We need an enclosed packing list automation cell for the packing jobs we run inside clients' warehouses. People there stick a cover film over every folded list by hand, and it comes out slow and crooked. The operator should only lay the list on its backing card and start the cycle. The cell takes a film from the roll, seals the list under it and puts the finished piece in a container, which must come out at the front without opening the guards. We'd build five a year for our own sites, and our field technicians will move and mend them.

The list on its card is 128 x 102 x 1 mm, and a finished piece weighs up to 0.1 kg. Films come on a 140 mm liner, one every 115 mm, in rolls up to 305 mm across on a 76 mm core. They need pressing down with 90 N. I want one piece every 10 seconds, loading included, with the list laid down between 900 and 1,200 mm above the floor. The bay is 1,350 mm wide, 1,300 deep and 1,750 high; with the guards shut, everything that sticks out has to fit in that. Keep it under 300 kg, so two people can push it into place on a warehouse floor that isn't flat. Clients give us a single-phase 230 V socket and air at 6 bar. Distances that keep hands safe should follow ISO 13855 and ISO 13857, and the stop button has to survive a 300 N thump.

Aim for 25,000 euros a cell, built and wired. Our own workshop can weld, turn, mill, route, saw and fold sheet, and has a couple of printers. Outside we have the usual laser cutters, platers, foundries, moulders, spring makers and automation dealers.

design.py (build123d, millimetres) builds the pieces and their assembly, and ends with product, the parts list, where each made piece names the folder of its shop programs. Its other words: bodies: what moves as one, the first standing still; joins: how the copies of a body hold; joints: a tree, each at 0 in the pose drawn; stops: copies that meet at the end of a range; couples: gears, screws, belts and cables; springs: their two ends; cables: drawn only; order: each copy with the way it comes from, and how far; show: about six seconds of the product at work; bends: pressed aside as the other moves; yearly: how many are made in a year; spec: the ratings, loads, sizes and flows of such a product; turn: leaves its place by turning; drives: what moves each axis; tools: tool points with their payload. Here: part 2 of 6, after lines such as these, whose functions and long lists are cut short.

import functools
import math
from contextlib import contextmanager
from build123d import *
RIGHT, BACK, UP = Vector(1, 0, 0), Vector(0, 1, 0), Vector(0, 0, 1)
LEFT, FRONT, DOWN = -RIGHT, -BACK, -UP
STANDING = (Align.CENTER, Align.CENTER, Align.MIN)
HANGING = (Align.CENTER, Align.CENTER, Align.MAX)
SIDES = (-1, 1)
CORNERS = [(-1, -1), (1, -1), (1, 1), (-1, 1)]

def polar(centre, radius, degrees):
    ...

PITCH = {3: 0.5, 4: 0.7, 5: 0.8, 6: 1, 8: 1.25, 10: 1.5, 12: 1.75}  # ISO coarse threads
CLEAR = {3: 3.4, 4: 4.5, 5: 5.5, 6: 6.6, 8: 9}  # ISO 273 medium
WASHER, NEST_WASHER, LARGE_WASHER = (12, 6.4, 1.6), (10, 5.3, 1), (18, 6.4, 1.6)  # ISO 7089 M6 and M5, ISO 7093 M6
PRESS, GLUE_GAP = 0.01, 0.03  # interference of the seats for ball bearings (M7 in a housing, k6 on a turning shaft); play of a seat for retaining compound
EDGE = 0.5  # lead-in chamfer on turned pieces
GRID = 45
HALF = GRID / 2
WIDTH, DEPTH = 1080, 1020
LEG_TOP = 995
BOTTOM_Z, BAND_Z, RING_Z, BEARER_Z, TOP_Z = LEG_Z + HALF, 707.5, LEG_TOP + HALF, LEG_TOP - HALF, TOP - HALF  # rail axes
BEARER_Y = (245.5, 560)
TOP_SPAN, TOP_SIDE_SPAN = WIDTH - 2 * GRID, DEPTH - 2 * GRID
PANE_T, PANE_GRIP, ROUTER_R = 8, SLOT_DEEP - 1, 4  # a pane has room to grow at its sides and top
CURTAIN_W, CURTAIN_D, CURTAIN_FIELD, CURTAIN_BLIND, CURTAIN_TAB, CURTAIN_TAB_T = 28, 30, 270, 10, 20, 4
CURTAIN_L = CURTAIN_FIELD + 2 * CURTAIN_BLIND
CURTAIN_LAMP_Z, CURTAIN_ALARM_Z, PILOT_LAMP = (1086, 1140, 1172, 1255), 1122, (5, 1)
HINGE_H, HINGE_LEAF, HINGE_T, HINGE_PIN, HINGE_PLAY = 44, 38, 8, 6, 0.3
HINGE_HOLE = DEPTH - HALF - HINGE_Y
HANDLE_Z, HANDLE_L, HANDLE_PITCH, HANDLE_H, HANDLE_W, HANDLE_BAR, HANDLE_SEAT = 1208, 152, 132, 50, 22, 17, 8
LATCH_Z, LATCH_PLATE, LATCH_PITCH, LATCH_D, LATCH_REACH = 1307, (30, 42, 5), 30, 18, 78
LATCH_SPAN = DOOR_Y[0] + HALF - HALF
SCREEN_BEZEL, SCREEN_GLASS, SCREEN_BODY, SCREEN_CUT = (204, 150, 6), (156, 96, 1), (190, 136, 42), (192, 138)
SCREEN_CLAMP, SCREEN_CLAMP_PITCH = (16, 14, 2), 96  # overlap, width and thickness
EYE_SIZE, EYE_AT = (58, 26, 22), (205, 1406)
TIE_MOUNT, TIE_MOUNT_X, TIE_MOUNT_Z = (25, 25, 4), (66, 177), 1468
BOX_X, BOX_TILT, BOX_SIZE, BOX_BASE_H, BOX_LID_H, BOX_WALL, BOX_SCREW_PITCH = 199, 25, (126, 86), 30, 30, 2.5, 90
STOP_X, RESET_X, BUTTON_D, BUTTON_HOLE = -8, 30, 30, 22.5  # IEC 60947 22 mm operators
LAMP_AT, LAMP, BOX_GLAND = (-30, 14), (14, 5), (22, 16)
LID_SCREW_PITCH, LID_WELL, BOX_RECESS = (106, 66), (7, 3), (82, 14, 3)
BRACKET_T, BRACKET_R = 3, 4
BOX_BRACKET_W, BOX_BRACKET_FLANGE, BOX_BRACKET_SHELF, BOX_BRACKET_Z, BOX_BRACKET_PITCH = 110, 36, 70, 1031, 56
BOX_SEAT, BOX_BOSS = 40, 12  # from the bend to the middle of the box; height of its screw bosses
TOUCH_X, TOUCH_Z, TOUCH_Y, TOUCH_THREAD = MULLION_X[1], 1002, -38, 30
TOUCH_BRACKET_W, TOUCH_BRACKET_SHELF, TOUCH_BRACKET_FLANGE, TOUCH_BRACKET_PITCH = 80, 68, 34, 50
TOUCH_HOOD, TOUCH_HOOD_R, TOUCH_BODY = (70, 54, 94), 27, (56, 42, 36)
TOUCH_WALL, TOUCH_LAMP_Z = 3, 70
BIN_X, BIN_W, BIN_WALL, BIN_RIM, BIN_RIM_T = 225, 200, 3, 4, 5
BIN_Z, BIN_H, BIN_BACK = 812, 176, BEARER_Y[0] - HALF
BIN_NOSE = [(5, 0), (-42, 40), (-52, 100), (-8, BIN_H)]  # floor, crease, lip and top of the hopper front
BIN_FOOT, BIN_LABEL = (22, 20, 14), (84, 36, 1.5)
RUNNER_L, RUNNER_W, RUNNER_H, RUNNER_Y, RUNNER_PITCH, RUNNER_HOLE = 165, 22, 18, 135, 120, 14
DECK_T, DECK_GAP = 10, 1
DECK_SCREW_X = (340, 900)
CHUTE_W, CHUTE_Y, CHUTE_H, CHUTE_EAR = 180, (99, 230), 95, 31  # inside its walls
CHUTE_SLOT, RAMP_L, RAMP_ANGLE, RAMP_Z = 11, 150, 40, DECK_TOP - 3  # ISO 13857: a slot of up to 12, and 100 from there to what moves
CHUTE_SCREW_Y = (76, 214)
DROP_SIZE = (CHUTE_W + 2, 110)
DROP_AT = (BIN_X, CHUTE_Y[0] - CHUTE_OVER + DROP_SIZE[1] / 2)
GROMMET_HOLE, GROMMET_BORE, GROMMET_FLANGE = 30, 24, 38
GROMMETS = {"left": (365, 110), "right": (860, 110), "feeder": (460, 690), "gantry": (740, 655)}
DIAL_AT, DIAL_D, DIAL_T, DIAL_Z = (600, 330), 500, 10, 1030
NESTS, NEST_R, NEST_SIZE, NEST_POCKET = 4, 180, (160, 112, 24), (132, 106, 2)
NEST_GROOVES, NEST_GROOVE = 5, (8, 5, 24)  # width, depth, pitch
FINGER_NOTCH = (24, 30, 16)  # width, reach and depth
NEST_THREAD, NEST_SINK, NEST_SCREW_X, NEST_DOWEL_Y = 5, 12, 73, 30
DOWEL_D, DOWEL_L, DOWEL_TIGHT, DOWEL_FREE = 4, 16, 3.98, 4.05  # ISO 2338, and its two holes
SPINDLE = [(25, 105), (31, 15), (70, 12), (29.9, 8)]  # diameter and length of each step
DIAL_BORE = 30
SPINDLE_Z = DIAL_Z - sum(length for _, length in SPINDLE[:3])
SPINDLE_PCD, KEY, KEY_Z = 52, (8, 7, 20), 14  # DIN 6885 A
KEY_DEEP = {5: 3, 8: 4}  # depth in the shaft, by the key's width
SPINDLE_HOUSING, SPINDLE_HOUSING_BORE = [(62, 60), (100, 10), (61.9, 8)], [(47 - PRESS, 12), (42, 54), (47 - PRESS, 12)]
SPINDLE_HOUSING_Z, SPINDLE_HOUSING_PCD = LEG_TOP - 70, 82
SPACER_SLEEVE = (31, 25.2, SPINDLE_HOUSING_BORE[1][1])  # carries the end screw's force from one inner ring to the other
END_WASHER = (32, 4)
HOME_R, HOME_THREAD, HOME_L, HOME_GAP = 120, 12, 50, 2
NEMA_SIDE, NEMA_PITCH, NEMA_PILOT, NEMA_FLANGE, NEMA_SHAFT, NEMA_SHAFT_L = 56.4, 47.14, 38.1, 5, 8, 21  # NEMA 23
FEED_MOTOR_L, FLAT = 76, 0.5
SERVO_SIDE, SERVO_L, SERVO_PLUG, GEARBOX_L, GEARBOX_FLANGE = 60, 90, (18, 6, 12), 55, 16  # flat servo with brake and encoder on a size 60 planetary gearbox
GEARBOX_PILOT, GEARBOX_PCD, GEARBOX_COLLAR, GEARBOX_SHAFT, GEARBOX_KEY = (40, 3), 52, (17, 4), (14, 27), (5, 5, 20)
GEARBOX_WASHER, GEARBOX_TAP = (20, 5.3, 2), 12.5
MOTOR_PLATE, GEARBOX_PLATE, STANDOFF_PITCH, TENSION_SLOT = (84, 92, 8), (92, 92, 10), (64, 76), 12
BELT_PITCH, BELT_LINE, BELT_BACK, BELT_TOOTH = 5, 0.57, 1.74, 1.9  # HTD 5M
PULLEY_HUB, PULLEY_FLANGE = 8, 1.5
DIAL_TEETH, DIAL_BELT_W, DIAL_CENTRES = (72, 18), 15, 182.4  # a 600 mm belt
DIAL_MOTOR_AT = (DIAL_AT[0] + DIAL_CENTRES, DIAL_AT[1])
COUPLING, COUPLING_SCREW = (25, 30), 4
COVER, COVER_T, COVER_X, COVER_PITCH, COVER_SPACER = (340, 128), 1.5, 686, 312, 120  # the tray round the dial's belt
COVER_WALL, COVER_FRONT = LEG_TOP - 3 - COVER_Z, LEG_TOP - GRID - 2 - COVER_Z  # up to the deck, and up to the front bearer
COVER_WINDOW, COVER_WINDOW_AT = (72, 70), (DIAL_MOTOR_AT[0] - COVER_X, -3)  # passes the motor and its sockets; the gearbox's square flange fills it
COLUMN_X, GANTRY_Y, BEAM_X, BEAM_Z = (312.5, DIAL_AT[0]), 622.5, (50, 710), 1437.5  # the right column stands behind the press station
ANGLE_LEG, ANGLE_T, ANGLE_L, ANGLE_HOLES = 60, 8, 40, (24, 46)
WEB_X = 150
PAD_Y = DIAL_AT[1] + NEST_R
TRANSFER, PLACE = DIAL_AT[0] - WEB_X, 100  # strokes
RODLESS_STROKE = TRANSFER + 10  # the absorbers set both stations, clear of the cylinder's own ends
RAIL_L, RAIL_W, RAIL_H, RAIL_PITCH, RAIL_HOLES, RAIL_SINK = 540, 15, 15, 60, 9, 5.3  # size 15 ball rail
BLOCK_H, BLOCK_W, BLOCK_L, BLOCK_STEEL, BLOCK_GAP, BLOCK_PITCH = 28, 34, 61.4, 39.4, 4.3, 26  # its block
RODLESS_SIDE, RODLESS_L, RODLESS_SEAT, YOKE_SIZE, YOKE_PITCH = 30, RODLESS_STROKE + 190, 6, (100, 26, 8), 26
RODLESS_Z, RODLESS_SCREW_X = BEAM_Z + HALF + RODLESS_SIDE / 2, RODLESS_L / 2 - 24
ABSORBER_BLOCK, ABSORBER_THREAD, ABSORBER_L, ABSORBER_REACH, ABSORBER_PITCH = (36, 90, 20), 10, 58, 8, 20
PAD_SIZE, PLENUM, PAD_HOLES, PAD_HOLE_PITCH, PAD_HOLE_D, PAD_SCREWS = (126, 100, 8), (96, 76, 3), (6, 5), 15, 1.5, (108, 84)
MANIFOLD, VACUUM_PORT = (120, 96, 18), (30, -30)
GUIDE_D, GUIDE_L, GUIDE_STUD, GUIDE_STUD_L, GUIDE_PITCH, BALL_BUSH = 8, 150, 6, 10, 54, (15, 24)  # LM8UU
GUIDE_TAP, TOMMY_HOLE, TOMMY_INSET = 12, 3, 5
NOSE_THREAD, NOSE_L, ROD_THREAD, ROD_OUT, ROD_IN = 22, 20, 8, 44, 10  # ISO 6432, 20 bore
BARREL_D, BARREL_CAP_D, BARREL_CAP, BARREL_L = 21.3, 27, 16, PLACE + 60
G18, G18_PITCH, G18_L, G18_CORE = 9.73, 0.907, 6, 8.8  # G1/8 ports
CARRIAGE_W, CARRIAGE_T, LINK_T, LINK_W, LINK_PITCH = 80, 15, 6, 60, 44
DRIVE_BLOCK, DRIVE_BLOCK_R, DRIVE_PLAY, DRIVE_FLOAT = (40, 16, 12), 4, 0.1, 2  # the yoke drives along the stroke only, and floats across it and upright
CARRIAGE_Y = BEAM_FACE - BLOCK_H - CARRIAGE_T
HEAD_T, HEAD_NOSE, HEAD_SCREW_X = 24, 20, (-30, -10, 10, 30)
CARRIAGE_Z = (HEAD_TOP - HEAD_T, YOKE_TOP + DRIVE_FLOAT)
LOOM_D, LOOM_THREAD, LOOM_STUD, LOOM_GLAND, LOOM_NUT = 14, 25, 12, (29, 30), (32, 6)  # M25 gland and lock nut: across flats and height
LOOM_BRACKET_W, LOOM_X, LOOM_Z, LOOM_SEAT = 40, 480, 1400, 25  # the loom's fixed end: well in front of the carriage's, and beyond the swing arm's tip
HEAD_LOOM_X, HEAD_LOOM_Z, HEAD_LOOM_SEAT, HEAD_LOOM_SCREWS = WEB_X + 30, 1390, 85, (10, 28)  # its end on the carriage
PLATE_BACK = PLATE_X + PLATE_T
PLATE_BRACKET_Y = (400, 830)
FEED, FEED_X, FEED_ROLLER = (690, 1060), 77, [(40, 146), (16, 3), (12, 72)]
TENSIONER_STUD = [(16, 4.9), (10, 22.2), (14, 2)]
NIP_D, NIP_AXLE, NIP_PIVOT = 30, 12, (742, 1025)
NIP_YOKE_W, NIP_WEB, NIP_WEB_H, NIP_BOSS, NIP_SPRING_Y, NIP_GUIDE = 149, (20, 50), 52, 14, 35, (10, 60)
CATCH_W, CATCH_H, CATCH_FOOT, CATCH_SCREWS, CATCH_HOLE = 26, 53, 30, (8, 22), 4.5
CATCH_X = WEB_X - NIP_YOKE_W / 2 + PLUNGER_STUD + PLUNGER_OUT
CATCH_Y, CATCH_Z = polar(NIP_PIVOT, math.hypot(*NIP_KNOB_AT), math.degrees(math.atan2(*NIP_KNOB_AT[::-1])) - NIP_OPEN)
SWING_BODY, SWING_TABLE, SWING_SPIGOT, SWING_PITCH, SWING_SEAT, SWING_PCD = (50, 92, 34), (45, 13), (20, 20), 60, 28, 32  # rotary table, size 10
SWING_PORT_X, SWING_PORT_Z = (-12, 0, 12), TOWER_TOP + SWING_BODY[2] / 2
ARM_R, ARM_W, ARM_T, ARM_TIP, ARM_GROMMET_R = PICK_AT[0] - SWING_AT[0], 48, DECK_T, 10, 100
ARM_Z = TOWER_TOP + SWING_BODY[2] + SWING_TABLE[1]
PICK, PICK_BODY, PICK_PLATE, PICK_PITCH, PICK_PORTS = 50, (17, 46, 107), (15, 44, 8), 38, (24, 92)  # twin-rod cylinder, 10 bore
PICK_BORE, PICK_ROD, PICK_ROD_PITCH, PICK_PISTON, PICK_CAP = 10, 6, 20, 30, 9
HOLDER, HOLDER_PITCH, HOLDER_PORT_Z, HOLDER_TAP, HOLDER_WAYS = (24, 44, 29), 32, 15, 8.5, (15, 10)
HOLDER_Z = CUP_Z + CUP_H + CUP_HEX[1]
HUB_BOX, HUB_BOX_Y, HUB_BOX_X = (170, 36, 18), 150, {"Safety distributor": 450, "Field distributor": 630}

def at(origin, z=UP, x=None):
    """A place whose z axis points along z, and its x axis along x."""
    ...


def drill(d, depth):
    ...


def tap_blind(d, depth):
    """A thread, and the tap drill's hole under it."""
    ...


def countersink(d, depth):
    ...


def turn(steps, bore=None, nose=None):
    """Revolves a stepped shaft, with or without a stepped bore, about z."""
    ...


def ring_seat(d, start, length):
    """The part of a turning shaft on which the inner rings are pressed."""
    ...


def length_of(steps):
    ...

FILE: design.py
# ================================================================ door fittings; each lies on z = 0, with y upright
def hinge_leaf(side):
    """The leaf on the post (1) has the outer knuckles and the pin; the leaf on the door (-1) has the middle knuckle."""
    knuckles = [(s * 3 * HINGE_H / 8, HINGE_H / 4) for s in SIDES] if side > 0 else [(0, HINGE_H / 2 - HINGE_PLAY)]
    with BuildPart() as leaf:
        with Locations((side * (HINGE_LEAF + HINGE_T + HINGE_PLAY) / 2, 0, 0)):
            Box(HINGE_LEAF - HINGE_T - HINGE_PLAY, HINGE_H, HINGE_T, align=STANDING)
        fillet(leaf.edges().filter_by(Axis.Z).group_by(Axis.X)[-1 if side > 0 else 0], 5)
        for y, height in knuckles:
            with Locations(at((0, y, HINGE_T), BACK)):
                Cylinder(HINGE_T - 0.1, height)
            with Locations((side * HINGE_T, y, 0)):
                Box(HINGE_T, height, HINGE_T, align=STANDING)
        with Locations(at((0, 0, HINGE_T), BACK)):
            if side > 0:
                Cylinder(HINGE_PIN / 2, HINGE_H - 2)
            else:
                Hole(HINGE_PIN / 2 + 0.05)
        with Locations((side * HINGE_HOLE, 0, HINGE_T)):
            countersink(6, HINGE_T)
    return leaf.part


def make_handle():
    end, grip = HANDLE_L / 2, HANDLE_H - HANDLE_BAR
    half = [(end - 20, 0), (end - 21, 12), (end - 34, grip)], [(end - 25, HANDLE_H), (end, 16), (end, 0)]
    with BuildPart() as handle:
        with BuildSketch(Plane.YZ) as bow:
            Polygon(*half[0][::-1], *half[1][::-1], *[(-y, z) for y, z in half[1]], *[(-y, z) for y, z in half[0]], align=None)
            fillet([v for v in bow.vertices() if v.Y > 20], 14)
        extrude(amount=HANDLE_W / 2, both=True)
        with Locations((0, 0, HANDLE_H)), GridLocations(HANDLE_W, 10, 2, 9):
            Box(5, 4, 2 * HANDLE_H, mode=Mode.SUBTRACT)  # ribbed grip
        with Locations((0, 0, HANDLE_H)), GridLocations(1, HANDLE_PITCH, 1, 2):
            drill(CLEAR[6], HANDLE_H)
            drill(11, HANDLE_H - HANDLE_SEAT)
    return handle.part


def latch_half(centre, barrel):
    """A foot plate at x = centre, under a barrel that runs between two x."""
    with BuildPart() as half:
        with BuildSketch(), Locations((centre, 0)):
            RectangleRounded(*LATCH_PLATE[:2], 3)
            with GridLocations(1, LATCH_PITCH, 1, 2):
                Circle(CLEAR[5] / 2, mode=Mode.SUBTRACT)
        extrude(amount=LATCH_PLATE[2])
        with Locations(at((barrel[0], 0, LATCH_PLATE[2] + LATCH_D / 2 + 0.5), RIGHT)):
            Cylinder(LATCH_D / 2, barrel[1] - barrel[0], align=STANDING)
        with Locations((sum(barrel) / 2, 0, LATCH_PLATE[2])):
            Box(barrel[1] - barrel[0], LATCH_D / 2, LATCH_D / 2, align=STANDING)
    return half.part


def make_door_switch():
    return latch_half(0, (-LATCH_PLATE[0] / 2, 4))


def make_door_catch():
    return latch_half(LATCH_SPAN, (5, LATCH_REACH))


# ================================================================ operator's side
SCREEN_SCREWS = [at((x, y, -SCREEN_BODY[2]), DOWN) for x in (side * (SCREEN_BODY[0] - SCREEN_CLAMP[0]) / 2 for side in SIDES) for y in (side * SCREEN_CLAMP_PITCH / 2 for side in SIDES)]


def make_screen():
    """Its origin is the middle of the face that lies on the pane."""
    with BuildPart() as screen:
        with BuildSketch():
            RectangleRounded(*SCREEN_BEZEL[:2], 6)
        extrude(amount=SCREEN_BEZEL[2])
        chamfer(screen.edges().group_by(Axis.Z)[-1], 2)
        with BuildSketch():
            RectangleRounded(*SCREEN_BODY[:2], ROUTER_R)
        extrude(amount=-SCREEN_BODY[2])
        with Locations((0, 0, SCREEN_BEZEL[2])):
            Box(*SCREEN_GLASS[:2], 2 * SCREEN_GLASS[2], align=HANGING, mode=Mode.SUBTRACT)
        with Locations((0, 0, -SCREEN_BODY[2] + 12)), GridLocations(SCREEN_BODY[0], 7, 2, 11):
            Box(4, 3, 18, mode=Mode.SUBTRACT)  # vents
        with Locations(*SCREEN_SCREWS):
            drill(4, 8)
    return screen.part


def make_screen_glass():
    with BuildPart() as glass:
        Box(*SCREEN_GLASS, align=STANDING)
    return glass.part


def make_screen_clamp():
    """It lies on the screen's back, and its leg presses on the pane."""
    overlap, width, thickness = SCREEN_CLAMP
    leg = SCREEN_BODY[2] - PANE_T
    with BuildPart() as clamp:
        with BuildSketch(Plane.XZ):
            Polygon((-overlap, 0), (4, 0), (4, -leg), (4 + thickness, -leg), (4 + thickness, thickness), (-overlap, thickness), align=None)
        extrude(amount=width / 2, both=True)
        with Locations((-overlap / 2, 0, 0)):
            Hole(CLEAR[4] / 2)
    return clamp.part


def make_eye():
    with BuildPart() as eye:
        Box(*EYE_SIZE, align=STANDING)
        fillet(eye.edges().filter_by(Axis.Z), 3)
        with Locations((-EYE_SIZE[0] / 4, 0, 0)):
            Box(EYE_SIZE[0] / 3, EYE_SIZE[1] / 2, 2, align=STANDING, mode=Mode.SUBTRACT)
    return eye.part


def make_eye_lamp():
    with BuildPart() as lamp:
        Box(EYE_SIZE[0] / 3, EYE_SIZE[1] / 2, 2, align=STANDING)
    return lamp.part


def make_tie_mount():
    with BuildPart() as mount:
        Box(*TIE_MOUNT, align=STANDING)
        Box(8, 12, 12, align=STANDING)
        with Locations(at((0, 0, 8), RIGHT)):
            Cylinder(2.5, 10, mode=Mode.SUBTRACT)
    return mount.part


def make_curtain():
    """Emitter or receiver; its window lies toward +x."""
    with BuildPart() as bar:
        Box(CURTAIN_W, CURTAIN_L, CURTAIN_D, align=STANDING)
        fillet(bar.edges().filter_by(Axis.Y).group_by(Axis.Z)[-1], 4)
        Box(CURTAIN_W - 8, CURTAIN_L + 2 * CURTAIN_TAB, CURTAIN_TAB_T, align=STANDING)
        with GridLocations(1, CURTAIN_L + CURTAIN_TAB, 1, 2):
            Hole(CLEAR[5] / 2)
        with Locations((CURTAIN_W / 2, 0, CURTAIN_D / 2)):
            Box(2 * PILOT_LAMP[1], CURTAIN_FIELD, 12, mode=Mode.SUBTRACT)
    return bar.part


def bent_strip(flange, shelf, angle, width):
    """A flange along -y from the origin, a bend toward +z, and a shelf; the flange's back lies on z = 0."""
    inner, outer = BRACKET_R, BRACKET_R + BRACKET_T
    centre, end = (0, outer), angle - 90
    with BuildSketch(Plane.YZ) as side:
        with BuildLine():
            CenterArc(centre, inner, -90, angle)
            CenterArc(centre, outer, -90, angle)
            Polyline((0, 0), (-flange, 0), (-flange, BRACKET_T), (0, BRACKET_T))
            Polyline(polar(centre, outer, end), polar(polar(centre, outer, end), shelf, angle), polar(polar(centre, inner, end), shelf, angle), polar(centre, inner, end))
        make_face()
    extrude(side.sketch, width / 2, both=True)


def shelf_face(angle, along):
    """A place on the outer face of such a shelf, with y toward the bend."""
    y, z = polar(polar((0, BRACKET_R + BRACKET_T), BRACKET_R + BRACKET_T, angle - 90), along, angle)
    return at((0, y, z), Vector(0, *polar((0, 0), 1, angle - 90)), RIGHT)


BOX_BEND = 90 + BOX_TILT
BOX_KEY_SLOT = (44, 12, 30)  # lets the key through to the flange's screws: middle, width, length
TOUCH_BEND_Z = TOUCH_Z + BRACKET_R
TOUCH_SEAT = -TOUCH_Y - BRACKET_R - BRACKET_T


def make_box_bracket():
    with BuildPart() as bracket:
        bent_strip(BOX_BRACKET_FLANGE, BOX_BRACKET_SHELF, BOX_BEND, BOX_BRACKET_W)
        with Locations((0, RING_Z - BOX_BRACKET_Z, BRACKET_T)), GridLocations(BOX_BRACKET_PITCH, 1, 2, 1):
            drill(CLEAR[6], BRACKET_T)
        with Locations(shelf_face(BOX_BEND, BOX_SEAT)), GridLocations(BOX_SCREW_PITCH, 1, 2, 1):
            drill(CLEAR[4], BRACKET_T)
        with BuildSketch(Plane(shelf_face(BOX_BEND, BOX_KEY_SLOT[0]))), GridLocations(BOX_BRACKET_PITCH, 1, 2, 1):
            SlotOverall(BOX_KEY_SLOT[2], BOX_KEY_SLOT[1], rotation=90)
        extrude(amount=-BRACKET_T, mode=Mode.SUBTRACT)
    return bracket.part


def make_touch_bracket():
    with BuildPart() as bracket:
        bent_strip(TOUCH_BRACKET_FLANGE, TOUCH_BRACKET_SHELF - BRACKET_R - BRACKET_T, 90, TOUCH_BRACKET_W)
        with Locations((0, TOUCH_BEND_Z - RING_Z, BRACKET_T)), GridLocations(TOUCH_BRACKET_PITCH, 1, 2, 1):
            drill(CLEAR[6], BRACKET_T)
        with Locations(shelf_face(90, TOUCH_SEAT)):
            drill(TOUCH_THREAD + 0.5, BRACKET_T)
    return bracket.part


def make_box_base():
    with BuildPart() as base:
        with BuildSketch():
            RectangleRounded(*BOX_SIZE, 6)
        extrude(amount=BOX_BASE_H)
        with Locations((0, 0, BOX_WALL)):
            Box(BOX_SIZE[0] - 4 * BOX_WALL, BOX_SIZE[1] - 4 * BOX_WALL, BOX_BASE_H, align=STANDING, mode=Mode.SUBTRACT)
        with GridLocations(BOX_SCREW_PITCH, 1, 2, 1):
            Cylinder(5, BOX_BOSS, align=STANDING)
            Cylinder(2, BOX_BOSS - 1, align=STANDING, mode=Mode.SUBTRACT)
        with Locations(at((-BOX_SIZE[0] / 2, *BOX_GLAND), LEFT)):
            Cylinder(8, 12, align=STANDING)  # cable gland
            Cylinder(3.2, 24, mode=Mode.SUBTRACT)
        with GridLocations(1, BOX_SIZE[1], 1, 2):
            Box(BOX_RECESS[0], 2 * BOX_RECESS[2], BOX_RECESS[1], align=STANDING, mode=Mode.SUBTRACT)  # leaves a foot at each corner
    return base.part


def make_box_lid():
    with BuildPart() as lid:
        with BuildSketch():
            RectangleRounded(*BOX_SIZE, 6)
        extrude(amount=BOX_LID_H, taper=5)
        fillet(lid.edges().group_by(Axis.Z)[-1], 2)
        Box(BOX_SIZE[0] - 5 * BOX_WALL, BOX_SIZE[1] - 5 * BOX_WALL, BOX_LID_H - 2 * BOX_WALL, align=STANDING, mode=Mode.SUBTRACT)
        with Locations((STOP_X, 0, 0), (RESET_X, 0, 0)):
            Hole(BUTTON_HOLE / 2)
        with Locations((0, 0, BOX_LID_H)), GridLocations(*LID_SCREW_PITCH, 2, 2):
            drill(*LID_WELL)
    return lid.part


def make_lid_screw():
    """The head of a captive lid screw; its shank is left out"""
    with BuildPart() as head:
        Cylinder(LID_WELL[0] / 2 - 0.3, LID_WELL[1] - 0.5, align=STANDING)
        with Locations((0, 0, LID_WELL[1] - 0.5)), PolarLocations(0, 2, angular_range=180):
            Box(4, 1, 1.5, align=HANGING, mode=Mode.SUBTRACT)
    return head.part


def make_operator(collar):
    """A 22 mm operator's collar, with its contact blocks under the lid."""
    with BuildPart() as operator:
        turn([(BUTTON_D, collar)])
        Cylinder(BUTTON_HOLE / 2 - 0.1, 2 * BOX_WALL, align=HANGING)
        with Locations((0, 0, -2 * BOX_WALL)):
            Box(28, 36, 38, align=HANGING)
    return operator.part


def make_button(d, height):
    with BuildPart() as button:
        Cylinder(d / 2, height, align=STANDING)
        fillet(button.edges().group_by(Axis.Z)[-1], height / 5)
    return button.part


def make_touch_hood():
    width, depth, height = TOUCH_HOOD
    with BuildPart() as hood:
        for wall, mode in ((0, Mode.ADD), (TOUCH_WALL, Mode.SUBTRACT)):
            with BuildSketch(Plane.XZ.offset(wall - depth / 2)):
                with BuildLine():
                    shoulder = (TOUCH_HOOD_R - wall, height - TOUCH_HOOD_R)
                    Polyline((-shoulder[0], shoulder[1]), (wall - width / 2, 24), (wall - width / 2, wall), (width / 2 - wall, wall), (width / 2 - wall, 24), shoulder)
                    ThreePointArc(shoulder, (0, height - wall), (-shoulder[0], shoulder[1]))
                make_face()
            extrude(amount=depth, mode=mode)
        with BuildSketch(Plane.YZ):
            Polygon((-depth / 2 - 1, 40), (-depth / 2 + 16, height + 1), (-depth / 2 - 1, height + 1), align=None)
        extrude(amount=width, both=True, mode=Mode.SUBTRACT)
        Box(TOUCH_BRACKET_W, depth, 3, align=STANDING)
        with Locations((0, 0, 3)):
            drill(TOUCH_THREAD + 0.5, 3)
    return hood.part


def make_touch_button():
    with BuildPart() as button:
        Box(*TOUCH_BODY, align=STANDING)
        fillet(button.edges().filter_by(Axis.Z), 10)
        with Locations(at((0, 0, TOUCH_BODY[2] - 2), BACK)):
            Cylinder(14, TOUCH_BODY[1], mode=Mode.SUBTRACT)  # the finger's saddle
        Cylinder(TOUCH_THREAD / 2, 20, align=HANGING)
    return button.part


def make_bin():
    """Its origin lies under the front rail's face, at the middle of the bin's width, level with its floor."""
    floor, crease, lip, top = BIN_NOSE
    with BuildPart() as tub:
        with BuildSketch(Plane.YZ):
            Polygon(top, lip, crease, floor, (BIN_BACK, 0), (BIN_BACK, BIN_H), align=None)
        extrude(amount=BIN_W / 2, both=True)
        with BuildSketch(Plane.YZ):  # rim, and the ribs at the front
            Polygon((top[0] + 2, BIN_H - BIN_RIM_T), (BIN_BACK, BIN_H - BIN_RIM_T), (BIN_BACK, BIN_H), top, lip, (lip[0] + 1, lip[1] - 8), align=None)
            with Locations((floor[0] + 5, BIN_H / 2)):
                Rectangle(8, BIN_H)
        extrude(amount=BIN_W / 2 + BIN_RIM, both=True)
        with BuildSketch(Plane.YZ):
            Polygon((lip[0] + BIN_WALL, BIN_H + 1), (lip[0] + BIN_WALL, lip[1]), (crease[0] + BIN_WALL, crease[1] + 1), (floor[0] + 1, BIN_WALL), (BIN_BACK - BIN_WALL, BIN_WALL), (BIN_BACK - BIN_WALL, BIN_H + 1), align=None)
        extrude(amount=BIN_W / 2 - BIN_WALL, both=True, mode=Mode.SUBTRACT)
        face = Vector(0, *lip) - Vector(0, *crease)
        with BuildSketch(Plane(at(Vector(0, *crease) + 0.4 * face, RIGHT.cross(face).normalized(), RIGHT))):  # label holder, open at the top
            Rectangle(*BIN_LABEL[:2])
            with Locations((0, BIN_WALL)):
                Rectangle(BIN_LABEL[0] - 2 * BIN_WALL, BIN_LABEL[1], mode=Mode.SUBTRACT)
        extrude(amount=BIN_LABEL[2])
        with Locations((0, floor[0], -1)), GridLocations(BIN_W + 2 * BIN_RIM - BIN_FOOT[0], 1, 2, 1):
            Box(*BIN_FOOT)
    return tub.part


RUNNER_STEP = LEG_TOP - (BIN_Z + BIN_H - BIN_RIM_T)


def make_bin_runner():
    """The bin's rim slides in the rebate along y = 0."""
    with BuildPart() as runner:
        Box(RUNNER_L, RUNNER_W, RUNNER_H, align=(Align.CENTER, Align.MIN, Align.MIN))
        with Locations((0, 0, RUNNER_H)):
            Box(RUNNER_L, 2 * BIN_RIM, RUNNER_STEP, align=HANGING, mode=Mode.SUBTRACT)
        with Locations((0, RUNNER_HOLE, 0)), GridLocations(RUNNER_PITCH, 1, 2, 1):
            Hole(CLEAR[5] / 2)
    return runner.part


# ================================================================ deck and dial
def grid(centre, pitch_x, pitch_y):
    return [(centre[0] + i * pitch_x / 2, centre[1] + j * pitch_y / 2) for i, j in CORNERS]


def circle_of(centre, pcd, count, start=45):
    return [polar(centre, pcd / 2, start + k * 360 / count) for k in range(count)]


RUNNER_X = [BIN_X + side * (BIN_W / 2 + 0.5) for side in SIDES]
RUNNER_SCREWS = [(x + side * RUNNER_HOLE, RUNNER_Y + end * RUNNER_PITCH / 2) for x, side in zip(RUNNER_X, SIDES) for end in SIDES]
DECK_CORNERS = grid((WIDTH / 2, DEPTH / 2), WIDTH - 3 * GRID, DEPTH - 3 * GRID)
DECK_SCREWS = [(x, y) for x in DECK_SCREW_X for y in BEARER_Y]
ANGLE_FEET = [((PLATE_BACK, y), RIGHT) for y in PLATE_BRACKET_Y] + [((x, GANTRY_Y + HALF * way.Y), way) for x, way in zip(COLUMN_X, (FRONT, BACK))]
HUB_BOX_PITCH = HUB_BOX[0] - 16
HUB_BOX_SCREWS = [(x + side * HUB_BOX_PITCH / 2, HUB_BOX_Y) for x in HUB_BOX_X.values() for side in SIDES]
CHUTE_SCREWS = [(BIN_X + side * (CHUTE_W + PANE_T) / 2, y) for side in SIDES for y in CHUTE_SCREW_Y]
CATCH_FEET = [(CATCH_X + BRACKET_R + BRACKET_T + s, CATCH_Y) for s in CATCH_SCREWS]
HOME_AT = polar(DIAL_AT, HOME_R, 180)
COVER_SCREWS = [(COVER_X + side * COVER_PITCH / 2, DIAL_AT[1]) for side in SIDES]
NIP_SPRING_AT = (WEB_X, NIP_PIVOT[0] + NIP_SPRING_Y)


def make_deck():
    """Its origin lies on its underside, at the frame's front left corner."""
    holes = {
        CLEAR[8]: DECK_CORNERS + [(x, GANTRY_Y) for x in COLUMN_X], CLEAR[6]: DECK_SCREWS, GROMMET_HOLE: list(GROMMETS.values()), SPINDLE_HOUSING[0][0]: [DIAL_AT],
        6: circle_of(DIAL_AT, SPINDLE_HOUSING_PCD, 4) + grid(DIAL_MOTOR_AT, *STANDOFF_PITCH) + COVER_SCREWS + [(x + way.X * s, y + way.Y * s) for (x, y), way in ANGLE_FEET for s in ANGLE_HOLES],
        5: RUNNER_SCREWS, 4: HUB_BOX_SCREWS, CLEAR[4]: CHUTE_SCREWS + CATCH_FEET, HOME_THREAD: [HOME_AT], NIP_GUIDE[0]: [NIP_SPRING_AT]}
    with BuildPart() as deck:
        with BuildSketch():
            with Locations((WIDTH / 2, DEPTH / 2)):
                RectangleRounded(TOP_SPAN - 2 * DECK_GAP, TOP_SIDE_SPAN - 2 * DECK_GAP, 5)
            with Locations(DROP_AT):
                RectangleRounded(*DROP_SIZE, 6, mode=Mode.SUBTRACT)
            for d, places in holes.items():
                with Locations(*places):
                    Circle(d / 2, mode=Mode.SUBTRACT)
        extrude(amount=DECK_T)
    return deck.part


CHUTE_SIDE_Y = CHUTE_Y[0] - CHUTE_EAR


def make_chute_side():
    """Its origin is its lower front corner; it is screwed to the deck from below."""
    with BuildPart() as side:
        Box(CHUTE_Y[1] + PANE_T - CHUTE_SIDE_Y, CHUTE_H, PANE_T, align=Align.MIN)
        with Locations(*[at((y - CHUTE_SIDE_Y, 0, PANE_T / 2), FRONT) for y in CHUTE_SCREW_Y]):
            tap_blind(4, 12)
    return side.part


def make_chute_sheet(height):
    """A wall, or the ramp, between the two sides."""
    with BuildPart() as sheet:
        Box(CHUTE_W, height, PANE_T, align=(Align.CENTER, Align.MIN, Align.MAX))
    return sheet.part


def make_chute_wall():
    return make_chute_sheet(CHUTE_H)


def make_chute_ramp():
    return make_chute_sheet(RAMP_L)


def finger_notch():
    """It opens the nest's outer edge, and reaches under the slip."""
    width, reach, _ = FINGER_NOTCH
    with BuildSketch() as notch, Locations((0, NEST_SIZE[1] / 2 - (reach - width / 2) / 2)):
        RectangleRounded(width, reach + width / 2, 7)
    return notch.sketch


def make_dial():
    with BuildPart() as dial:
        with BuildSketch():
            Circle(DIAL_D / 2)
            Circle(DIAL_BORE / 2, mode=Mode.SUBTRACT)
            with PolarLocations(SPINDLE_PCD / 2, 4, 45):
                Circle(CLEAR[6] / 2, mode=Mode.SUBTRACT)
            with Locations((SPINDLE_PCD / 2, 0)):
                Circle(DOWEL_FREE / 2, mode=Mode.SUBTRACT)
            with Locations((-HOME_R, 0)):
                Circle(6 / 2, mode=Mode.SUBTRACT)  # tapped for the home flag
            with PolarLocations(NEST_R, NESTS):
                with Locations((0, -NEST_SCREW_X), (0, NEST_SCREW_X)):
                    Circle(NEST_THREAD / 2, mode=Mode.SUBTRACT)
                with Locations((NEST_DOWEL_Y, -NEST_SCREW_X), (NEST_DOWEL_Y, NEST_SCREW_X)):
                    Circle(DOWEL_TIGHT / 2, mode=Mode.SUBTRACT)
        extrude(amount=DIAL_T)
    return dial.part

def make_nest():
    """+y points away from the dial's axis."""
    with BuildPart() as nest:
        with BuildSketch():
            RectangleRounded(*NEST_SIZE[:2], 3)
        extrude(amount=NEST_SIZE[2])
        with BuildSketch(Plane.XY.offset(NEST_SIZE[2])):
            RectangleRounded(*NEST_POCKET[:2], 4)
        extrude(amount=-NEST_POCKET[2], mode=Mode.SUBTRACT)
        with BuildSketch(Plane.XY.offset(NEST_SIZE[2])):
            add(finger_notch())
        extrude(amount=-FINGER_NOTCH[2], mode=Mode.SUBTRACT)
        with Locations((0, 0, NEST_SIZE[2])):
            with GridLocations(NEST_GROOVE[2], 1, NEST_GROOVES, 1):
                Box(NEST_GROOVE[0], NEST_SIZE[1], NEST_GROOVE[1], align=HANGING, mode=Mode.SUBTRACT)
            with GridLocations(2 * NEST_SCREW_X, 1, 2, 1):
                drill(CLEAR[NEST_THREAD], NEST_SIZE[2])
                drill(NEST_WASHER[0] + 0.5, NEST_SINK)
            with Locations((0, NEST_DOWEL_Y)), GridLocations(2 * NEST_SCREW_X, 1, 2, 1):
                drill(DOWEL_FREE, NEST_SIZE[2])
    return nest.part


def make_spindle():
    with BuildPart() as spindle:
        turn(SPINDLE)
        ring_seat(SPINDLE[0][0], SPINDLE_HOUSING_Z - SPINDLE_Z, length_of(SPINDLE_HOUSING_BORE))
        with Locations(at((0, 0, 0), DOWN)):
            tap_blind(8, 19)
        with Locations((0, 0, length_of(SPINDLE[:3]))):
            with PolarLocations(SPINDLE_PCD / 2, 4, 45):
                drill(6, SPINDLE[2][1])
            with Locations((SPINDLE_PCD / 2, 0)):
                drill(DOWEL_TIGHT, SPINDLE[2][1])
        with BuildSketch(Plane(at((SPINDLE[0][0] / 2, 0, KEY_Z), RIGHT, UP))):
            SlotOverall(KEY[2], KEY[0])
        extrude(amount=-KEY_DEEP[KEY[0]], mode=Mode.SUBTRACT)
    return spindle.part


def make_spindle_housing():
    with BuildPart() as housing:
        turn(SPINDLE_HOUSING, SPINDLE_HOUSING_BORE)
        with PolarLocations(SPINDLE_HOUSING_PCD / 2, 4, 45):
            Hole(CLEAR[6] / 2)
    return housing.part


SLEEVE_STEPS = [(SPACER_SLEEVE[0], SPACER_SLEEVE[2])], [SPACER_SLEEVE[1:]]


def make_spacer_sleeve():
    with BuildPart() as sleeve:
        turn(*SLEEVE_STEPS)
    return sleeve.part


def make_end_washer():
    with BuildPart() as washer:
        turn([END_WASHER], [(CLEAR[8], END_WASHER[1])])
    return washer.part


def make_home_switch():
    """Its sensing face is at z = 0; the lock nut is drawn with it."""
    with BuildPart() as switch:
        Cylinder(HOME_THREAD / 2, HOME_L, align=HANGING)
        with BuildSketch(Plane.XY.offset(LEG_TOP - (DIAL_Z - 6 - HOME_GAP))):
            RegularPolygon(8.5, 6, major_radius=False)
        extrude(amount=-4)
    return switch.part


# ================================================================ motors, pulleys and belts
def make_motor(length):
    """Its flange lies on z = 0, and its plug points to -y."""
    with BuildPart() as motor:
        Box(NEMA_SIDE, NEMA_SIDE, length, align=HANGING)
        chamfer(motor.edges().filter_by(Axis.Z), 4)
        with Locations((0, 0, -NEMA_FLANGE)), GridLocations(NEMA_SIDE, NEMA_SIDE, 2, 2):
            Box(19, 19, length, align=HANGING, mode=Mode.SUBTRACT)
        with GridLocations(NEMA_PITCH, NEMA_PITCH, 2, 2):
            drill(5.1, NEMA_FLANGE)
        Cylinder(NEMA_PILOT / 2, 1.6, align=STANDING)
        Cylinder(NEMA_SHAFT / 2 + 0.05, 8, mode=Mode.SUBTRACT)
        with Locations((0, -NEMA_SIDE / 2, 10 - length)):
            Box(18, 12, 12)
    return motor.part


def make_motor_shaft():
    with BuildPart() as shaft:
        with Locations((0, 0, NEMA_SHAFT_L)):
            Cylinder(NEMA_SHAFT / 2, NEMA_SHAFT_L + 3.9, align=HANGING)
        with Locations((NEMA_SHAFT - FLAT, 0, NEMA_SHAFT_L)):
            Box(NEMA_SHAFT, NEMA_SHAFT, NEMA_SHAFT_L - 3, align=HANGING, mode=Mode.SUBTRACT)
    return shaft.part


def make_motor_plate():
    with BuildPart() as plate:
        with BuildSketch():
            RectangleRounded(*MOTOR_PLATE[:2], 6)
            Circle(NEMA_PILOT / 2 + 0.05, mode=Mode.SUBTRACT)
            with GridLocations(NEMA_PITCH, NEMA_PITCH, 2, 2):
                Circle(5 / 2, mode=Mode.SUBTRACT)
            with GridLocations(*STANDOFF_PITCH, 2, 2):
                Circle(CLEAR[6] / 2, mode=Mode.SUBTRACT)
        extrude(amount=MOTOR_PLATE[2])
    return plate.part


GEARBOX_SCREWS = [Pos(*place) for place in circle_of((0, 0), GEARBOX_PCD, 4)]
GEARBOX_END = GEARBOX_COLLAR[1] + GEARBOX_SHAFT[1]
GEARBOX_KEY_Z = GEARBOX_END - GEARBOX_SHAFT[1] / 2
SERVO_PLUG_Z = (-GEARBOX_L - SERVO_L + 10, -GEARBOX_L - SERVO_L + 34)  # encoder; motor and brake


def make_gear_motor():
    """The gearbox's flange lies on z = 0, and the servo's sockets point to -y."""
    with BuildPart() as motor:
        Box(SERVO_SIDE, SERVO_SIDE, GEARBOX_FLANGE, align=HANGING)
        with Locations((0, 0, GEARBOX_FLANGE - GEARBOX_L)):
            Box(SERVO_SIDE, SERVO_SIDE, SERVO_L + GEARBOX_FLANGE, align=HANGING)
        chamfer(motor.edges().filter_by(Axis.Z), 4)
        Cylinder(SERVO_SIDE / 2 - 0.5, GEARBOX_L, align=HANGING)
        Cylinder(GEARBOX_PILOT[0] / 2, GEARBOX_PILOT[1], align=STANDING)
        Cylinder(GEARBOX_COLLAR[0] / 2 + 0.05, 40, mode=Mode.SUBTRACT)
        with Locations(*GEARBOX_SCREWS):
            drill(5, 10)
        with Locations(*[(0, -SERVO_SIDE / 2, z) for z in SERVO_PLUG_Z]):
            Box(SERVO_PLUG[0], 2 * SERVO_PLUG[1], SERVO_PLUG[2])
    return motor.part


def make_gear_motor_shaft():
    with BuildPart() as shaft:
        Cylinder(GEARBOX_SHAFT[0] / 2, GEARBOX_END, align=STANDING)
        chamfer(shaft.edges().group_by(Axis.Z)[-1], EDGE)
        with Locations((0, 0, GEARBOX_COLLAR[1])):
            Cylinder(GEARBOX_COLLAR[0] / 2, GEARBOX_COLLAR[1] + 19.9, align=HANGING)
        with Locations((0, 0, GEARBOX_END)):
            drill(5, GEARBOX_TAP)
        with BuildSketch(Plane(at((GEARBOX_SHAFT[0] / 2, 0, GEARBOX_KEY_Z), RIGHT, UP))):
            SlotOverall(GEARBOX_KEY[2], GEARBOX_KEY[0])
        extrude(amount=-KEY_DEEP[GEARBOX_KEY[0]], mode=Mode.SUBTRACT)
    return shaft.part


def make_gearbox_plate():
    with BuildPart() as plate:
        with BuildSketch():
            RectangleRounded(*GEARBOX_PLATE[:2], 6)
            Circle(GEARBOX_PILOT[0] / 2 + 0.025, mode=Mode.SUBTRACT)
            with GridLocations(*STANDOFF_PITCH, 2, 2):
                SlotCenterToCenter(TENSION_SLOT, CLEAR[6], mode=Mode.SUBTRACT)
        extrude(amount=GEARBOX_PLATE[2])
        with Locations((0, 0, GEARBOX_PLATE[2])), Locations(*GEARBOX_SCREWS):
            countersink(5, GEARBOX_PLATE[2])
    return plate.part


def tip_radius(teeth):
    return teeth * BELT_PITCH / (2 * math.pi) - BELT_LINE


def pulley_length(belt):
    return PULLEY_HUB + belt + 2 + 2 * PULLEY_FLANGE


DIAL_PULLEY_Z = SPINDLE_HOUSING_Z - pulley_length(DIAL_BELT_W)


def make_pulley(teeth, belt, bore, hub, key=None, set_screw=False):
    """Its hub's end lies on z = 0; keyway or set screw lie toward +x."""
    length = pulley_length(belt)
    with BuildPart() as pulley:
        with BuildSketch(Plane.XY.offset(PULLEY_HUB)):
            Circle(tip_radius(teeth))
            with PolarLocations(tip_radius(teeth) - 0.6, teeth):
                Circle(1.55, mode=Mode.SUBTRACT)
        extrude(amount=length - PULLEY_HUB)
        with Locations((0, 0, PULLEY_HUB), (0, 0, length - PULLEY_FLANGE)):
            Cylinder(tip_radius(teeth) + 2, PULLEY_FLANGE, align=STANDING)
        Cylinder(hub / 2, PULLEY_HUB, align=STANDING)
        Hole(bore / 2)
        if key:
            Box(bore / 2 + key[1] - KEY_DEEP[key[0]] + 0.3, key[0], length, align=(Align.MIN, Align.CENTER, Align.MIN), mode=Mode.SUBTRACT)
        if set_screw:
            with Locations(at((hub / 2, 0, PULLEY_HUB / 2), RIGHT)):
                drill(4, hub / 2)
    return pulley.part


def make_belt(pulleys, width):
    """Round these pulleys, each a centre and a number of teeth, listed anticlockwise; its teeth are drawn on the free runs only"""
    wheels = [((x - pulleys[0][0][0], y - pulleys[0][0][1]), tip_radius(teeth)) for (x, y), teeth in pulleys]
    runs = list(zip(wheels, wheels[1:] + wheels[:1]))
    normals = [math.degrees(math.atan2(b[1] - a[1], b[0] - a[0]) - math.acos((ra - rb) / math.dist(a, b))) for (a, ra), (b, rb) in runs]
    with BuildPart() as belt:
        with BuildSketch():
            for out, mode in ((BELT_BACK, Mode.ADD), (0, Mode.SUBTRACT)):
                with BuildLine():
                    for k, ((a, ra), (b, rb)) in enumerate(runs):
                        wrap = (normals[k] - normals[k - 1]) % 360
                        ThreePointArc(*[polar(a, ra + out, normals[k] - share * wrap) for share in (1, 0.5, 0)])
                        Line(polar(a, ra + out, normals[k]), polar(b, rb + out, normals[k]))
                make_face(mode=mode)
            for ((a, ra), (b, rb)), normal in zip(runs, normals):
                start, end = polar(a, ra, normal), polar(b, rb, normal)
                with Locations(*[Location(polar(start, s, normal + 90), normal + 90) for s in range(4 * BELT_PITCH, int(math.dist(start, end)) - 3 * BELT_PITCH, BELT_PITCH)]):
                    Rectangle(BELT_PITCH / 2, 1.6 * BELT_TOOTH)
        extrude(amount=width / 2, both=True)
    return belt.part


def make_tensioner_stud():
    with BuildPart() as stud:
        turn(TENSIONER_STUD)
        with Locations(at((0, 0, 0), DOWN)):
            drill(6, 14)
    return stud.part


def channel(plane, width, walls, length):
    """A U of cover sheet with its floor on z = 0, and walls of these two heights."""
    tall, on_floor = 2 * max(walls), (Align.CENTER, Align.MIN)
    with BuildSketch(plane) as outline:
        RectangleRounded(width, tall, 2 * COVER_T, align=on_floor)
        with Locations((0, COVER_T)):
            RectangleRounded(width - 2 * COVER_T, tall - 2 * COVER_T, COVER_T, align=on_floor, mode=Mode.SUBTRACT)
        for side, height in zip(SIDES, walls):
            with Locations((side * width / 2, height)):
                Rectangle(width, tall, align=on_floor, mode=Mode.SUBTRACT)
    extrude(outline.sketch, length / 2, both=True)


COVER_FLOOR = [side - 4 * COVER_T for side in COVER]


def cover_openings():
    with BuildSketch() as openings:
        with Locations(COVER_WINDOW_AT):
            RectangleRounded(*COVER_WINDOW, 3)
        with GridLocations(COVER_PITCH, 1, 2, 1):
            Circle(CLEAR[6] / 2)
    return openings.sketch


def make_belt_cover():
    with BuildPart() as cover:
        channel(Plane.YZ, COVER[1], (COVER_FRONT, COVER_WALL), COVER_FLOOR[0])
        channel(Plane.XZ, COVER[0], (COVER_WALL, COVER_WALL), COVER_FLOOR[1])
        extrude(cover_openings(), COVER_T, mode=Mode.SUBTRACT)
    return cover.part


COUPLING_SCREWS = [at((COUPLING[0] / 2, 0, z), RIGHT) for z in (COUPLING_SCREW, COUPLING[1] - COUPLING_SCREW)]


def make_coupling():
    """A slit beam coupling with a set screw at each end."""
    with BuildPart() as coupling:
        turn([COUPLING], [(FEED_ROLLER[2][0], COUPLING[1] / 2), (NEMA_SHAFT, COUPLING[1] / 2)])
        with Locations(*COUPLING_SCREWS):
            drill(4, COUPLING[0] / 2)
        for k in range(4):
            with Locations(((-1) ** k * 6, 0, COUPLING[1] / 2 + 2 * k - 3)):
                Box(COUPLING[0], COUPLING[0], 0.8, mode=Mode.SUBTRACT)
    return coupling.part


# ================================================================ transfer axis and head
def rail_section(play):
    half = [(RAIL_W / 2, -play), (RAIL_W / 2, 0.45 * RAIL_H), (RAIL_W / 2 - 2, 0.58 * RAIL_H), (RAIL_W / 2 - 2, 0.68 * RAIL_H), (RAIL_W / 2, 0.8 * RAIL_H), (RAIL_W / 2, RAIL_H + play)]
    with BuildSketch(Plane.YZ) as outline:
        Polygon(*[(y + play, z) for y, z in half], *[(-y - play, z) for y, z in half[::-1]], align=None)
    return outline.sketch


def make_ball_rail():
    with BuildPart() as rail:
        extrude(rail_section(0), RAIL_L / 2, both=True)
        with Locations((0, 0, RAIL_H)), GridLocations(RAIL_PITCH, 1, RAIL_HOLES, 1):
            drill(CLEAR[4], RAIL_H)
            drill(7.5, RAIL_SINK)
    return rail.part


def make_rail_block():
    with BuildPart() as block:
        with Locations((0, 0, BLOCK_GAP)):
            Box(BLOCK_STEEL, BLOCK_W, BLOCK_H - BLOCK_GAP, align=STANDING)
            Box(BLOCK_L, BLOCK_W - 1, BLOCK_H - BLOCK_GAP - 1, align=STANDING)
        extrude(rail_section(0.1), BLOCK_L, both=True, mode=Mode.SUBTRACT)
        with Locations((0, 0, BLOCK_H)), GridLocations(BLOCK_PITCH, BLOCK_PITCH, 2, 2):
            drill(4, 7)
    return block.part


RODLESS_STOP = (RODLESS_STROKE + YOKE_SIZE[0]) / 2
RODLESS_PORTS = (-7, 7)


def make_rodless_barrel():
    """Both ports lie in its right-hand end cap."""
    with BuildPart() as barrel:
        Box(RODLESS_L, RODLESS_SIDE, RODLESS_SIDE, align=STANDING)
        chamfer(barrel.edges().filter_by(Axis.X), 2)
        with Locations((0, 0, RODLESS_SIDE)), GridLocations(2 * RODLESS_STOP + 10, 1, 2, 1):
            Box(10, YOKE_SIZE[1], YOKE_SIZE[2] - 2, align=STANDING)  # stroke stops
        with Locations((0, 0, RODLESS_SIDE)):
            Box(2 * RODLESS_STOP, 6.2, 8.2, align=HANGING, mode=Mode.SUBTRACT)  # slot of the sealing band
            with GridLocations(2 * RODLESS_SCREW_X, 1, 2, 1):
                drill(CLEAR[5], RODLESS_SIDE)
                drill(9.5, RODLESS_SIDE - RODLESS_SEAT)
        with Locations(at((0, 0, RODLESS_SIDE / 2), RIGHT)):
            Cylinder(10, 2 * RODLESS_STOP, mode=Mode.SUBTRACT)
        with Locations(*[at((RODLESS_L / 2, y, RODLESS_SIDE / 2), RIGHT) for y in RODLESS_PORTS]):
            drill(6.1, 10)
    return barrel.part


def make_rodless_yoke():
    """The yoke and its piston."""
    with BuildPart() as yoke:
        with Locations((0, 0, RODLESS_SIDE + 0.1)):
            Box(*YOKE_SIZE[:2], YOKE_SIZE[2] - 0.1, align=STANDING)
            Box(YOKE_SIZE[0] - 20, 6, RODLESS_SIDE / 2, align=HANGING)
        with Locations(at((0, 0, RODLESS_SIDE / 2), RIGHT)):
            Cylinder(9.9, YOKE_SIZE[0])
        with Locations((0, 0, RODLESS_SIDE + YOKE_SIZE[2])), GridLocations(YOKE_PITCH, 1, 2, 1):
            drill(4, 7)
    return yoke.part


def make_reed_switch():
    with BuildPart() as switch:
        Box(24, 6, 6, align=STANDING)
    return switch.part


ABSORBER_Y = GANTRY_Y - CARRIAGE_Y - CARRIAGE_T / 2


def make_absorber_block():
    """Its origin lies under the beam's slot; the absorber runs along x at its front end."""
    length, width, height = ABSORBER_BLOCK
    with BuildPart() as block:
        with BuildSketch(), Locations((0, width / 2 - HALF + 5)):
            RectangleRounded(length, width, 3)
        extrude(amount=height)
        with Locations((0, 0, height)), GridLocations(ABSORBER_PITCH, 1, 2, 1):
            drill(CLEAR[5], height)
            drill(9.5, 6)
        with Locations(at((length / 2, ABSORBER_Y, height / 2), RIGHT)):
            drill(ABSORBER_THREAD, length)
    return block.part


def make_absorber():
    """Its tip lies at z = 0 and its lock nut behind the block; it is always drawn pressed in"""
    with BuildPart() as absorber:
        turn([(8, 4), (ABSORBER_THREAD, ABSORBER_L - 4)])
        with BuildSketch(Plane.XY.offset(ABSORBER_REACH + ABSORBER_BLOCK[0])):
            RegularPolygon(6.5, 6, major_radius=False)
        extrude(amount=4)
    return absorber.part


HEAD_LOOM_BEND, LOOM_BEND = HEAD_LOOM_Z - BRACKET_R - BRACKET_T, LOOM_Z + BRACKET_R + BRACKET_T
# Each loom bracket: its flange, the gland's place on its shelf, and its screws
HEAD_LOOM_BRACKET = (HEAD_LOOM_SCREWS[1] + 10, HEAD_LOOM_SEAT, [(0, -s) for s in HEAD_LOOM_SCREWS])
LOOM_BRACKET = (TOP_Z + 12.5 - LOOM_BEND, LOOM_SEAT, [(side * LOOM_BRACKET_W / 4, LOOM_BEND - TOP_Z) for side in SIDES])


def loom_bracket(flange, seat, holes):
    with BuildPart() as bracket:
        bent_strip(flange, seat + LOOM_BRACKET_W / 2, 90, LOOM_BRACKET_W)
        with Locations(*[(*hole, BRACKET_T) for hole in holes]):
            drill(CLEAR[5], BRACKET_T)
        with Locations(shelf_face(90, seat)):
            drill(LOOM_THREAD + 0.5, BRACKET_T)
    return bracket.part


def make_loom_bracket():
    return loom_bracket(*LOOM_BRACKET)


def make_head_loom_bracket():
    return loom_bracket(*HEAD_LOOM_BRACKET)


def make_carriage_plate():
    """Its origin lies on the rail's axis, on the face toward the rail."""
    low, high = (z - BEAM_Z for z in CARRIAGE_Z)
    with BuildPart() as plate:
        with BuildSketch():
            with Locations((0, (low + high) / 2)):
                RectangleRounded(CARRIAGE_W, high - low, 3)
            with GridLocations(BLOCK_PITCH, BLOCK_PITCH, 2, 2):
                Circle(CLEAR[4] / 2, mode=Mode.SUBTRACT)
            with Locations(*[(x, low + HEAD_T / 2) for x in HEAD_SCREW_X]):
                Circle(CLEAR[5] / 2, mode=Mode.SUBTRACT)
            with Locations(*[(HEAD_LOOM_X - WEB_X, HEAD_LOOM_BEND - s - BEAM_Z) for s in HEAD_LOOM_SCREWS]):
                Circle(5 / 2, mode=Mode.SUBTRACT)
        extrude(amount=CARRIAGE_T)
        with Locations(at((0, high, CARRIAGE_T / 2), BACK)), GridLocations(LINK_PITCH, 1, 2, 1):
            tap_blind(5, 12)
    return plate.part


def make_drive_link():
    """Its origin lies over the carriage plate; its window takes the drive block."""
    with BuildPart() as link:
        with BuildSketch():
            with Locations((0, -CARRIAGE_T / 2)):
                RectangleRounded(LINK_W, CARRIAGE_T / 2 + ABSORBER_Y + DRIVE_BLOCK[1] / 2 + DRIVE_FLOAT + 10, 5, align=(Align.CENTER, Align.MIN))
            with GridLocations(LINK_PITCH, 1, 2, 1):
                Circle(CLEAR[5] / 2, mode=Mode.SUBTRACT)
            with Locations((0, ABSORBER_Y)):
                RectangleRounded(DRIVE_BLOCK[0] + DRIVE_PLAY, DRIVE_BLOCK[1] + 2 * DRIVE_FLOAT, DRIVE_BLOCK_R, mode=Mode.SUBTRACT)
        extrude(amount=LINK_T)
    return link.part


def make_drive_block():
    with BuildPart() as block:
        with BuildSketch():
            RectangleRounded(*DRIVE_BLOCK[:2], DRIVE_BLOCK_R)
            with GridLocations(YOKE_PITCH, 1, 2, 1):
                Circle(CLEAR[4] / 2, mode=Mode.SUBTRACT)
        extrude(amount=DRIVE_BLOCK[2])
    return block.part


def make_head_block():
    """Its origin lies on the cylinder's axis."""
    reach = CARRIAGE_Y - PAD_Y
    with BuildPart() as block:
        with BuildSketch() as outline:
            with Locations((0, (reach - HEAD_NOSE) / 2)):
                Rectangle(CARRIAGE_W, reach + HEAD_NOSE)
            fillet(outline.vertices().group_by(Axis.Y)[0], 10)
            Circle(NOSE_THREAD / 2, mode=Mode.SUBTRACT)
            with GridLocations(GUIDE_PITCH, 1, 2, 1):
                Circle((BALL_BUSH[0] + GLUE_GAP) / 2, mode=Mode.SUBTRACT)
        extrude(amount=HEAD_T)
        with Locations(*[at((x, reach, HEAD_T / 2), BACK) for x in HEAD_SCREW_X]):
            tap_blind(5, 12)
    return block.part


CYLINDER_PORTS = (-BARREL_CAP / 2, BARREL_CAP / 2 - BARREL_L)


def make_cylinder_barrel():
    """The shoulder behind the nose lies on z = 0; the rod leaves toward +z, the ports face +y."""
    with BuildPart() as barrel:
        Cylinder(BARREL_D / 2, BARREL_L, align=HANGING)
        with Locations(*[(0, 0, z) for z in CYLINDER_PORTS]):
            Cylinder(BARREL_CAP_D / 2, BARREL_CAP)
        Cylinder(NOSE_THREAD / 2, NOSE_L, align=STANDING)
        with Locations((0, 0, -BARREL_L)):
            Box(16, 22, 22, align=HANGING)
        with Locations(at((0, 0, -BARREL_L - 11), RIGHT)):
            Cylinder(4, BARREL_CAP_D, mode=Mode.SUBTRACT)
        with Locations((0, 0, -BARREL_CAP)):
            drill(20, BARREL_L - 2 * BARREL_CAP)
        Cylinder(ROD_THREAD / 2 + 0.05, 2 * NOSE_L, mode=Mode.SUBTRACT)
        with Locations(*[at((0, BARREL_CAP_D / 2, z), BACK) for z in CYLINDER_PORTS]):
            drill(G18, G18_L + 1)
    return barrel.part


def make_cylinder_rod():
    with BuildPart() as rod:
        with Locations((0, 0, BARREL_CAP - BARREL_L)):
            Cylinder(9.9, BARREL_L - 2 * BARREL_CAP - PLACE, align=STANDING)
            Cylinder(ROD_THREAD / 2, BARREL_L - BARREL_CAP + ROD_OUT, align=STANDING)
    return rod.part


def stud_steps(d, length):
    """A threaded end, with a relief of two pitches before its shoulder."""
    return [(d, length - 2 * PITCH[d]), (round(d - 1.5 * PITCH[d], 1), 2 * PITCH[d])]


GUIDE_ROD = stud_steps(GUIDE_STUD, GUIDE_STUD_L) + [(GUIDE_D - 0.04, GUIDE_L)]


def make_guide_rod():
    with BuildPart() as rod:
        turn(GUIDE_ROD)
        with Locations(at((GUIDE_D / 2, 0, length_of(GUIDE_ROD) - TOMMY_INSET), RIGHT)):
            drill(TOMMY_HOLE, GUIDE_D)  # for the bar that tightens it
    return rod.part


def make_manifold():
    with BuildPart() as manifold:
        with BuildSketch():
            RectangleRounded(*MANIFOLD[:2], 6)
            with GridLocations(*PAD_SCREWS, 2, 2):
                Circle(4 / 2, mode=Mode.SUBTRACT)
            with Locations(VACUUM_PORT):
                Circle(G18 / 2, mode=Mode.SUBTRACT)
        extrude(amount=MANIFOLD[2])
        with Locations((0, 0, MANIFOLD[2])):
            tap_blind(ROD_THREAD, ROD_IN + 1)
            with GridLocations(GUIDE_PITCH, 1, 2, 1):
                tap_blind(GUIDE_STUD, GUIDE_TAP)
    return manifold.part


def make_pad():
    """Its working face lies on z = 0."""
    with BuildPart() as pad:
        with BuildSketch():
            RectangleRounded(*PAD_SIZE[:2], 5)
            with GridLocations(PAD_HOLE_PITCH, PAD_HOLE_PITCH, *PAD_HOLES):
                Circle(PAD_HOLE_D / 2, mode=Mode.SUBTRACT)
        extrude(amount=PAD_SIZE[2])
        with BuildSketch(Plane.XY.offset(PAD_SIZE[2])):
            RectangleRounded(*PLENUM[:2], 7)
        extrude(amount=-PLENUM[2], mode=Mode.SUBTRACT)
        with Locations(at((0, 0, 0), DOWN)), GridLocations(*PAD_SCREWS, 2, 2):
            countersink(4, PAD_SIZE[2])
    return pad.part


# ================================================================ unloader
SWING_TABLE_SCREWS = [Pos(*place, SWING_BODY[2] + SWING_TABLE[1]) for place in circle_of((0, 0), SWING_PCD, 4)]
PICK_SCREWS = [Pos(Y=side * PICK_PITCH / 2) for side in SIDES]
PICK_REACH = ARM_Z - HOLDER_Z - HOLDER[2]
HOLDER_SCREWS = [at((0, side * HOLDER_PITCH / 2, -PICK_REACH), DOWN) for side in SIDES]


def make_swing_unit():
    """A rack-and-pinion air motor; its ports and its switches' lead lie toward +y."""
    with BuildPart() as body:
        Box(*SWING_BODY, align=STANDING)
        chamfer(body.edges().filter_by(Axis.Y), 2)
        with Locations((0, 0, SWING_BODY[2])):
            drill(SWING_SPIGOT[0] + 0.1, SWING_SPIGOT[1] + 0.1)
            with GridLocations(1, SWING_PITCH, 1, 2):
                drill(CLEAR[5], SWING_BODY[2])
                drill(9.5, SWING_BODY[2] - SWING_SEAT)
        with Locations(*[at((x, SWING_BODY[1] / 2, SWING_BODY[2] / 2), BACK) for x in SWING_PORT_X]):
            drill(4.1, 8)
        with Locations(*[at((side * 13, -SWING_BODY[1] / 2, SWING_BODY[2] / 2), FRONT) for side in SIDES]):
            Cylinder(4, 18, align=STANDING)  # shock absorbers, which set both ends of the swing
    return body.part


def make_swing_table():
    with BuildPart() as table:
        with Locations((0, 0, SWING_BODY[2] + 0.1)):
            Cylinder(SWING_TABLE[0] / 2, SWING_TABLE[1] - 0.1, align=STANDING)
            Cylinder(SWING_SPIGOT[0] / 2, SWING_SPIGOT[1] + 0.1, align=HANGING)
        with Locations(*SWING_TABLE_SCREWS):
            drill(5, 8)
    return table.part


def make_swing_arm():
    with BuildPart() as arm:
        with BuildSketch() as outline:
            with Locations((-ARM_W / 2, 0)):
                Rectangle(ARM_W / 2 + ARM_R + ARM_TIP, ARM_W, align=(Align.MIN, Align.CENTER))
            fillet(outline.vertices().group_by(Axis.X)[0], 20)
            fillet(outline.vertices().group_by(Axis.X)[-1], 3)
            with PolarLocations(SWING_PCD / 2, 4, 45):
                Circle(CLEAR[5] / 2, mode=Mode.SUBTRACT)
            with Locations((ARM_GROMMET_R, 0)):
                Circle(GROMMET_HOLE / 2, mode=Mode.SUBTRACT)
            with Locations((ARM_R, 0)), Locations(*PICK_SCREWS):
                Circle(CLEAR[4] / 2, mode=Mode.SUBTRACT)
        extrude(amount=ARM_T)
    return arm.part


def make_pick_cylinder():
    """It hangs from z = 0; its ports and its switches' lead lie toward -x."""
    with BuildPart() as body:
        Box(*PICK_BODY, align=HANGING)
        chamfer(body.edges().filter_by(Axis.Z), 1)
        with Locations(*PICK_SCREWS):
            drill(4, 8)
        with Locations((0, 0, -PICK_CAP)), GridLocations(1, PICK_ROD_PITCH, 1, 2):
            drill(PICK_BORE, PICK_PISTON + PICK)
            drill(PICK_ROD + 0.1, PICK_BODY[2])
        with Locations(*[at((-PICK_BODY[0] / 2, 0, -s), LEFT) for s in PICK_PORTS]):
            drill(4.1, 6)
    return body.part
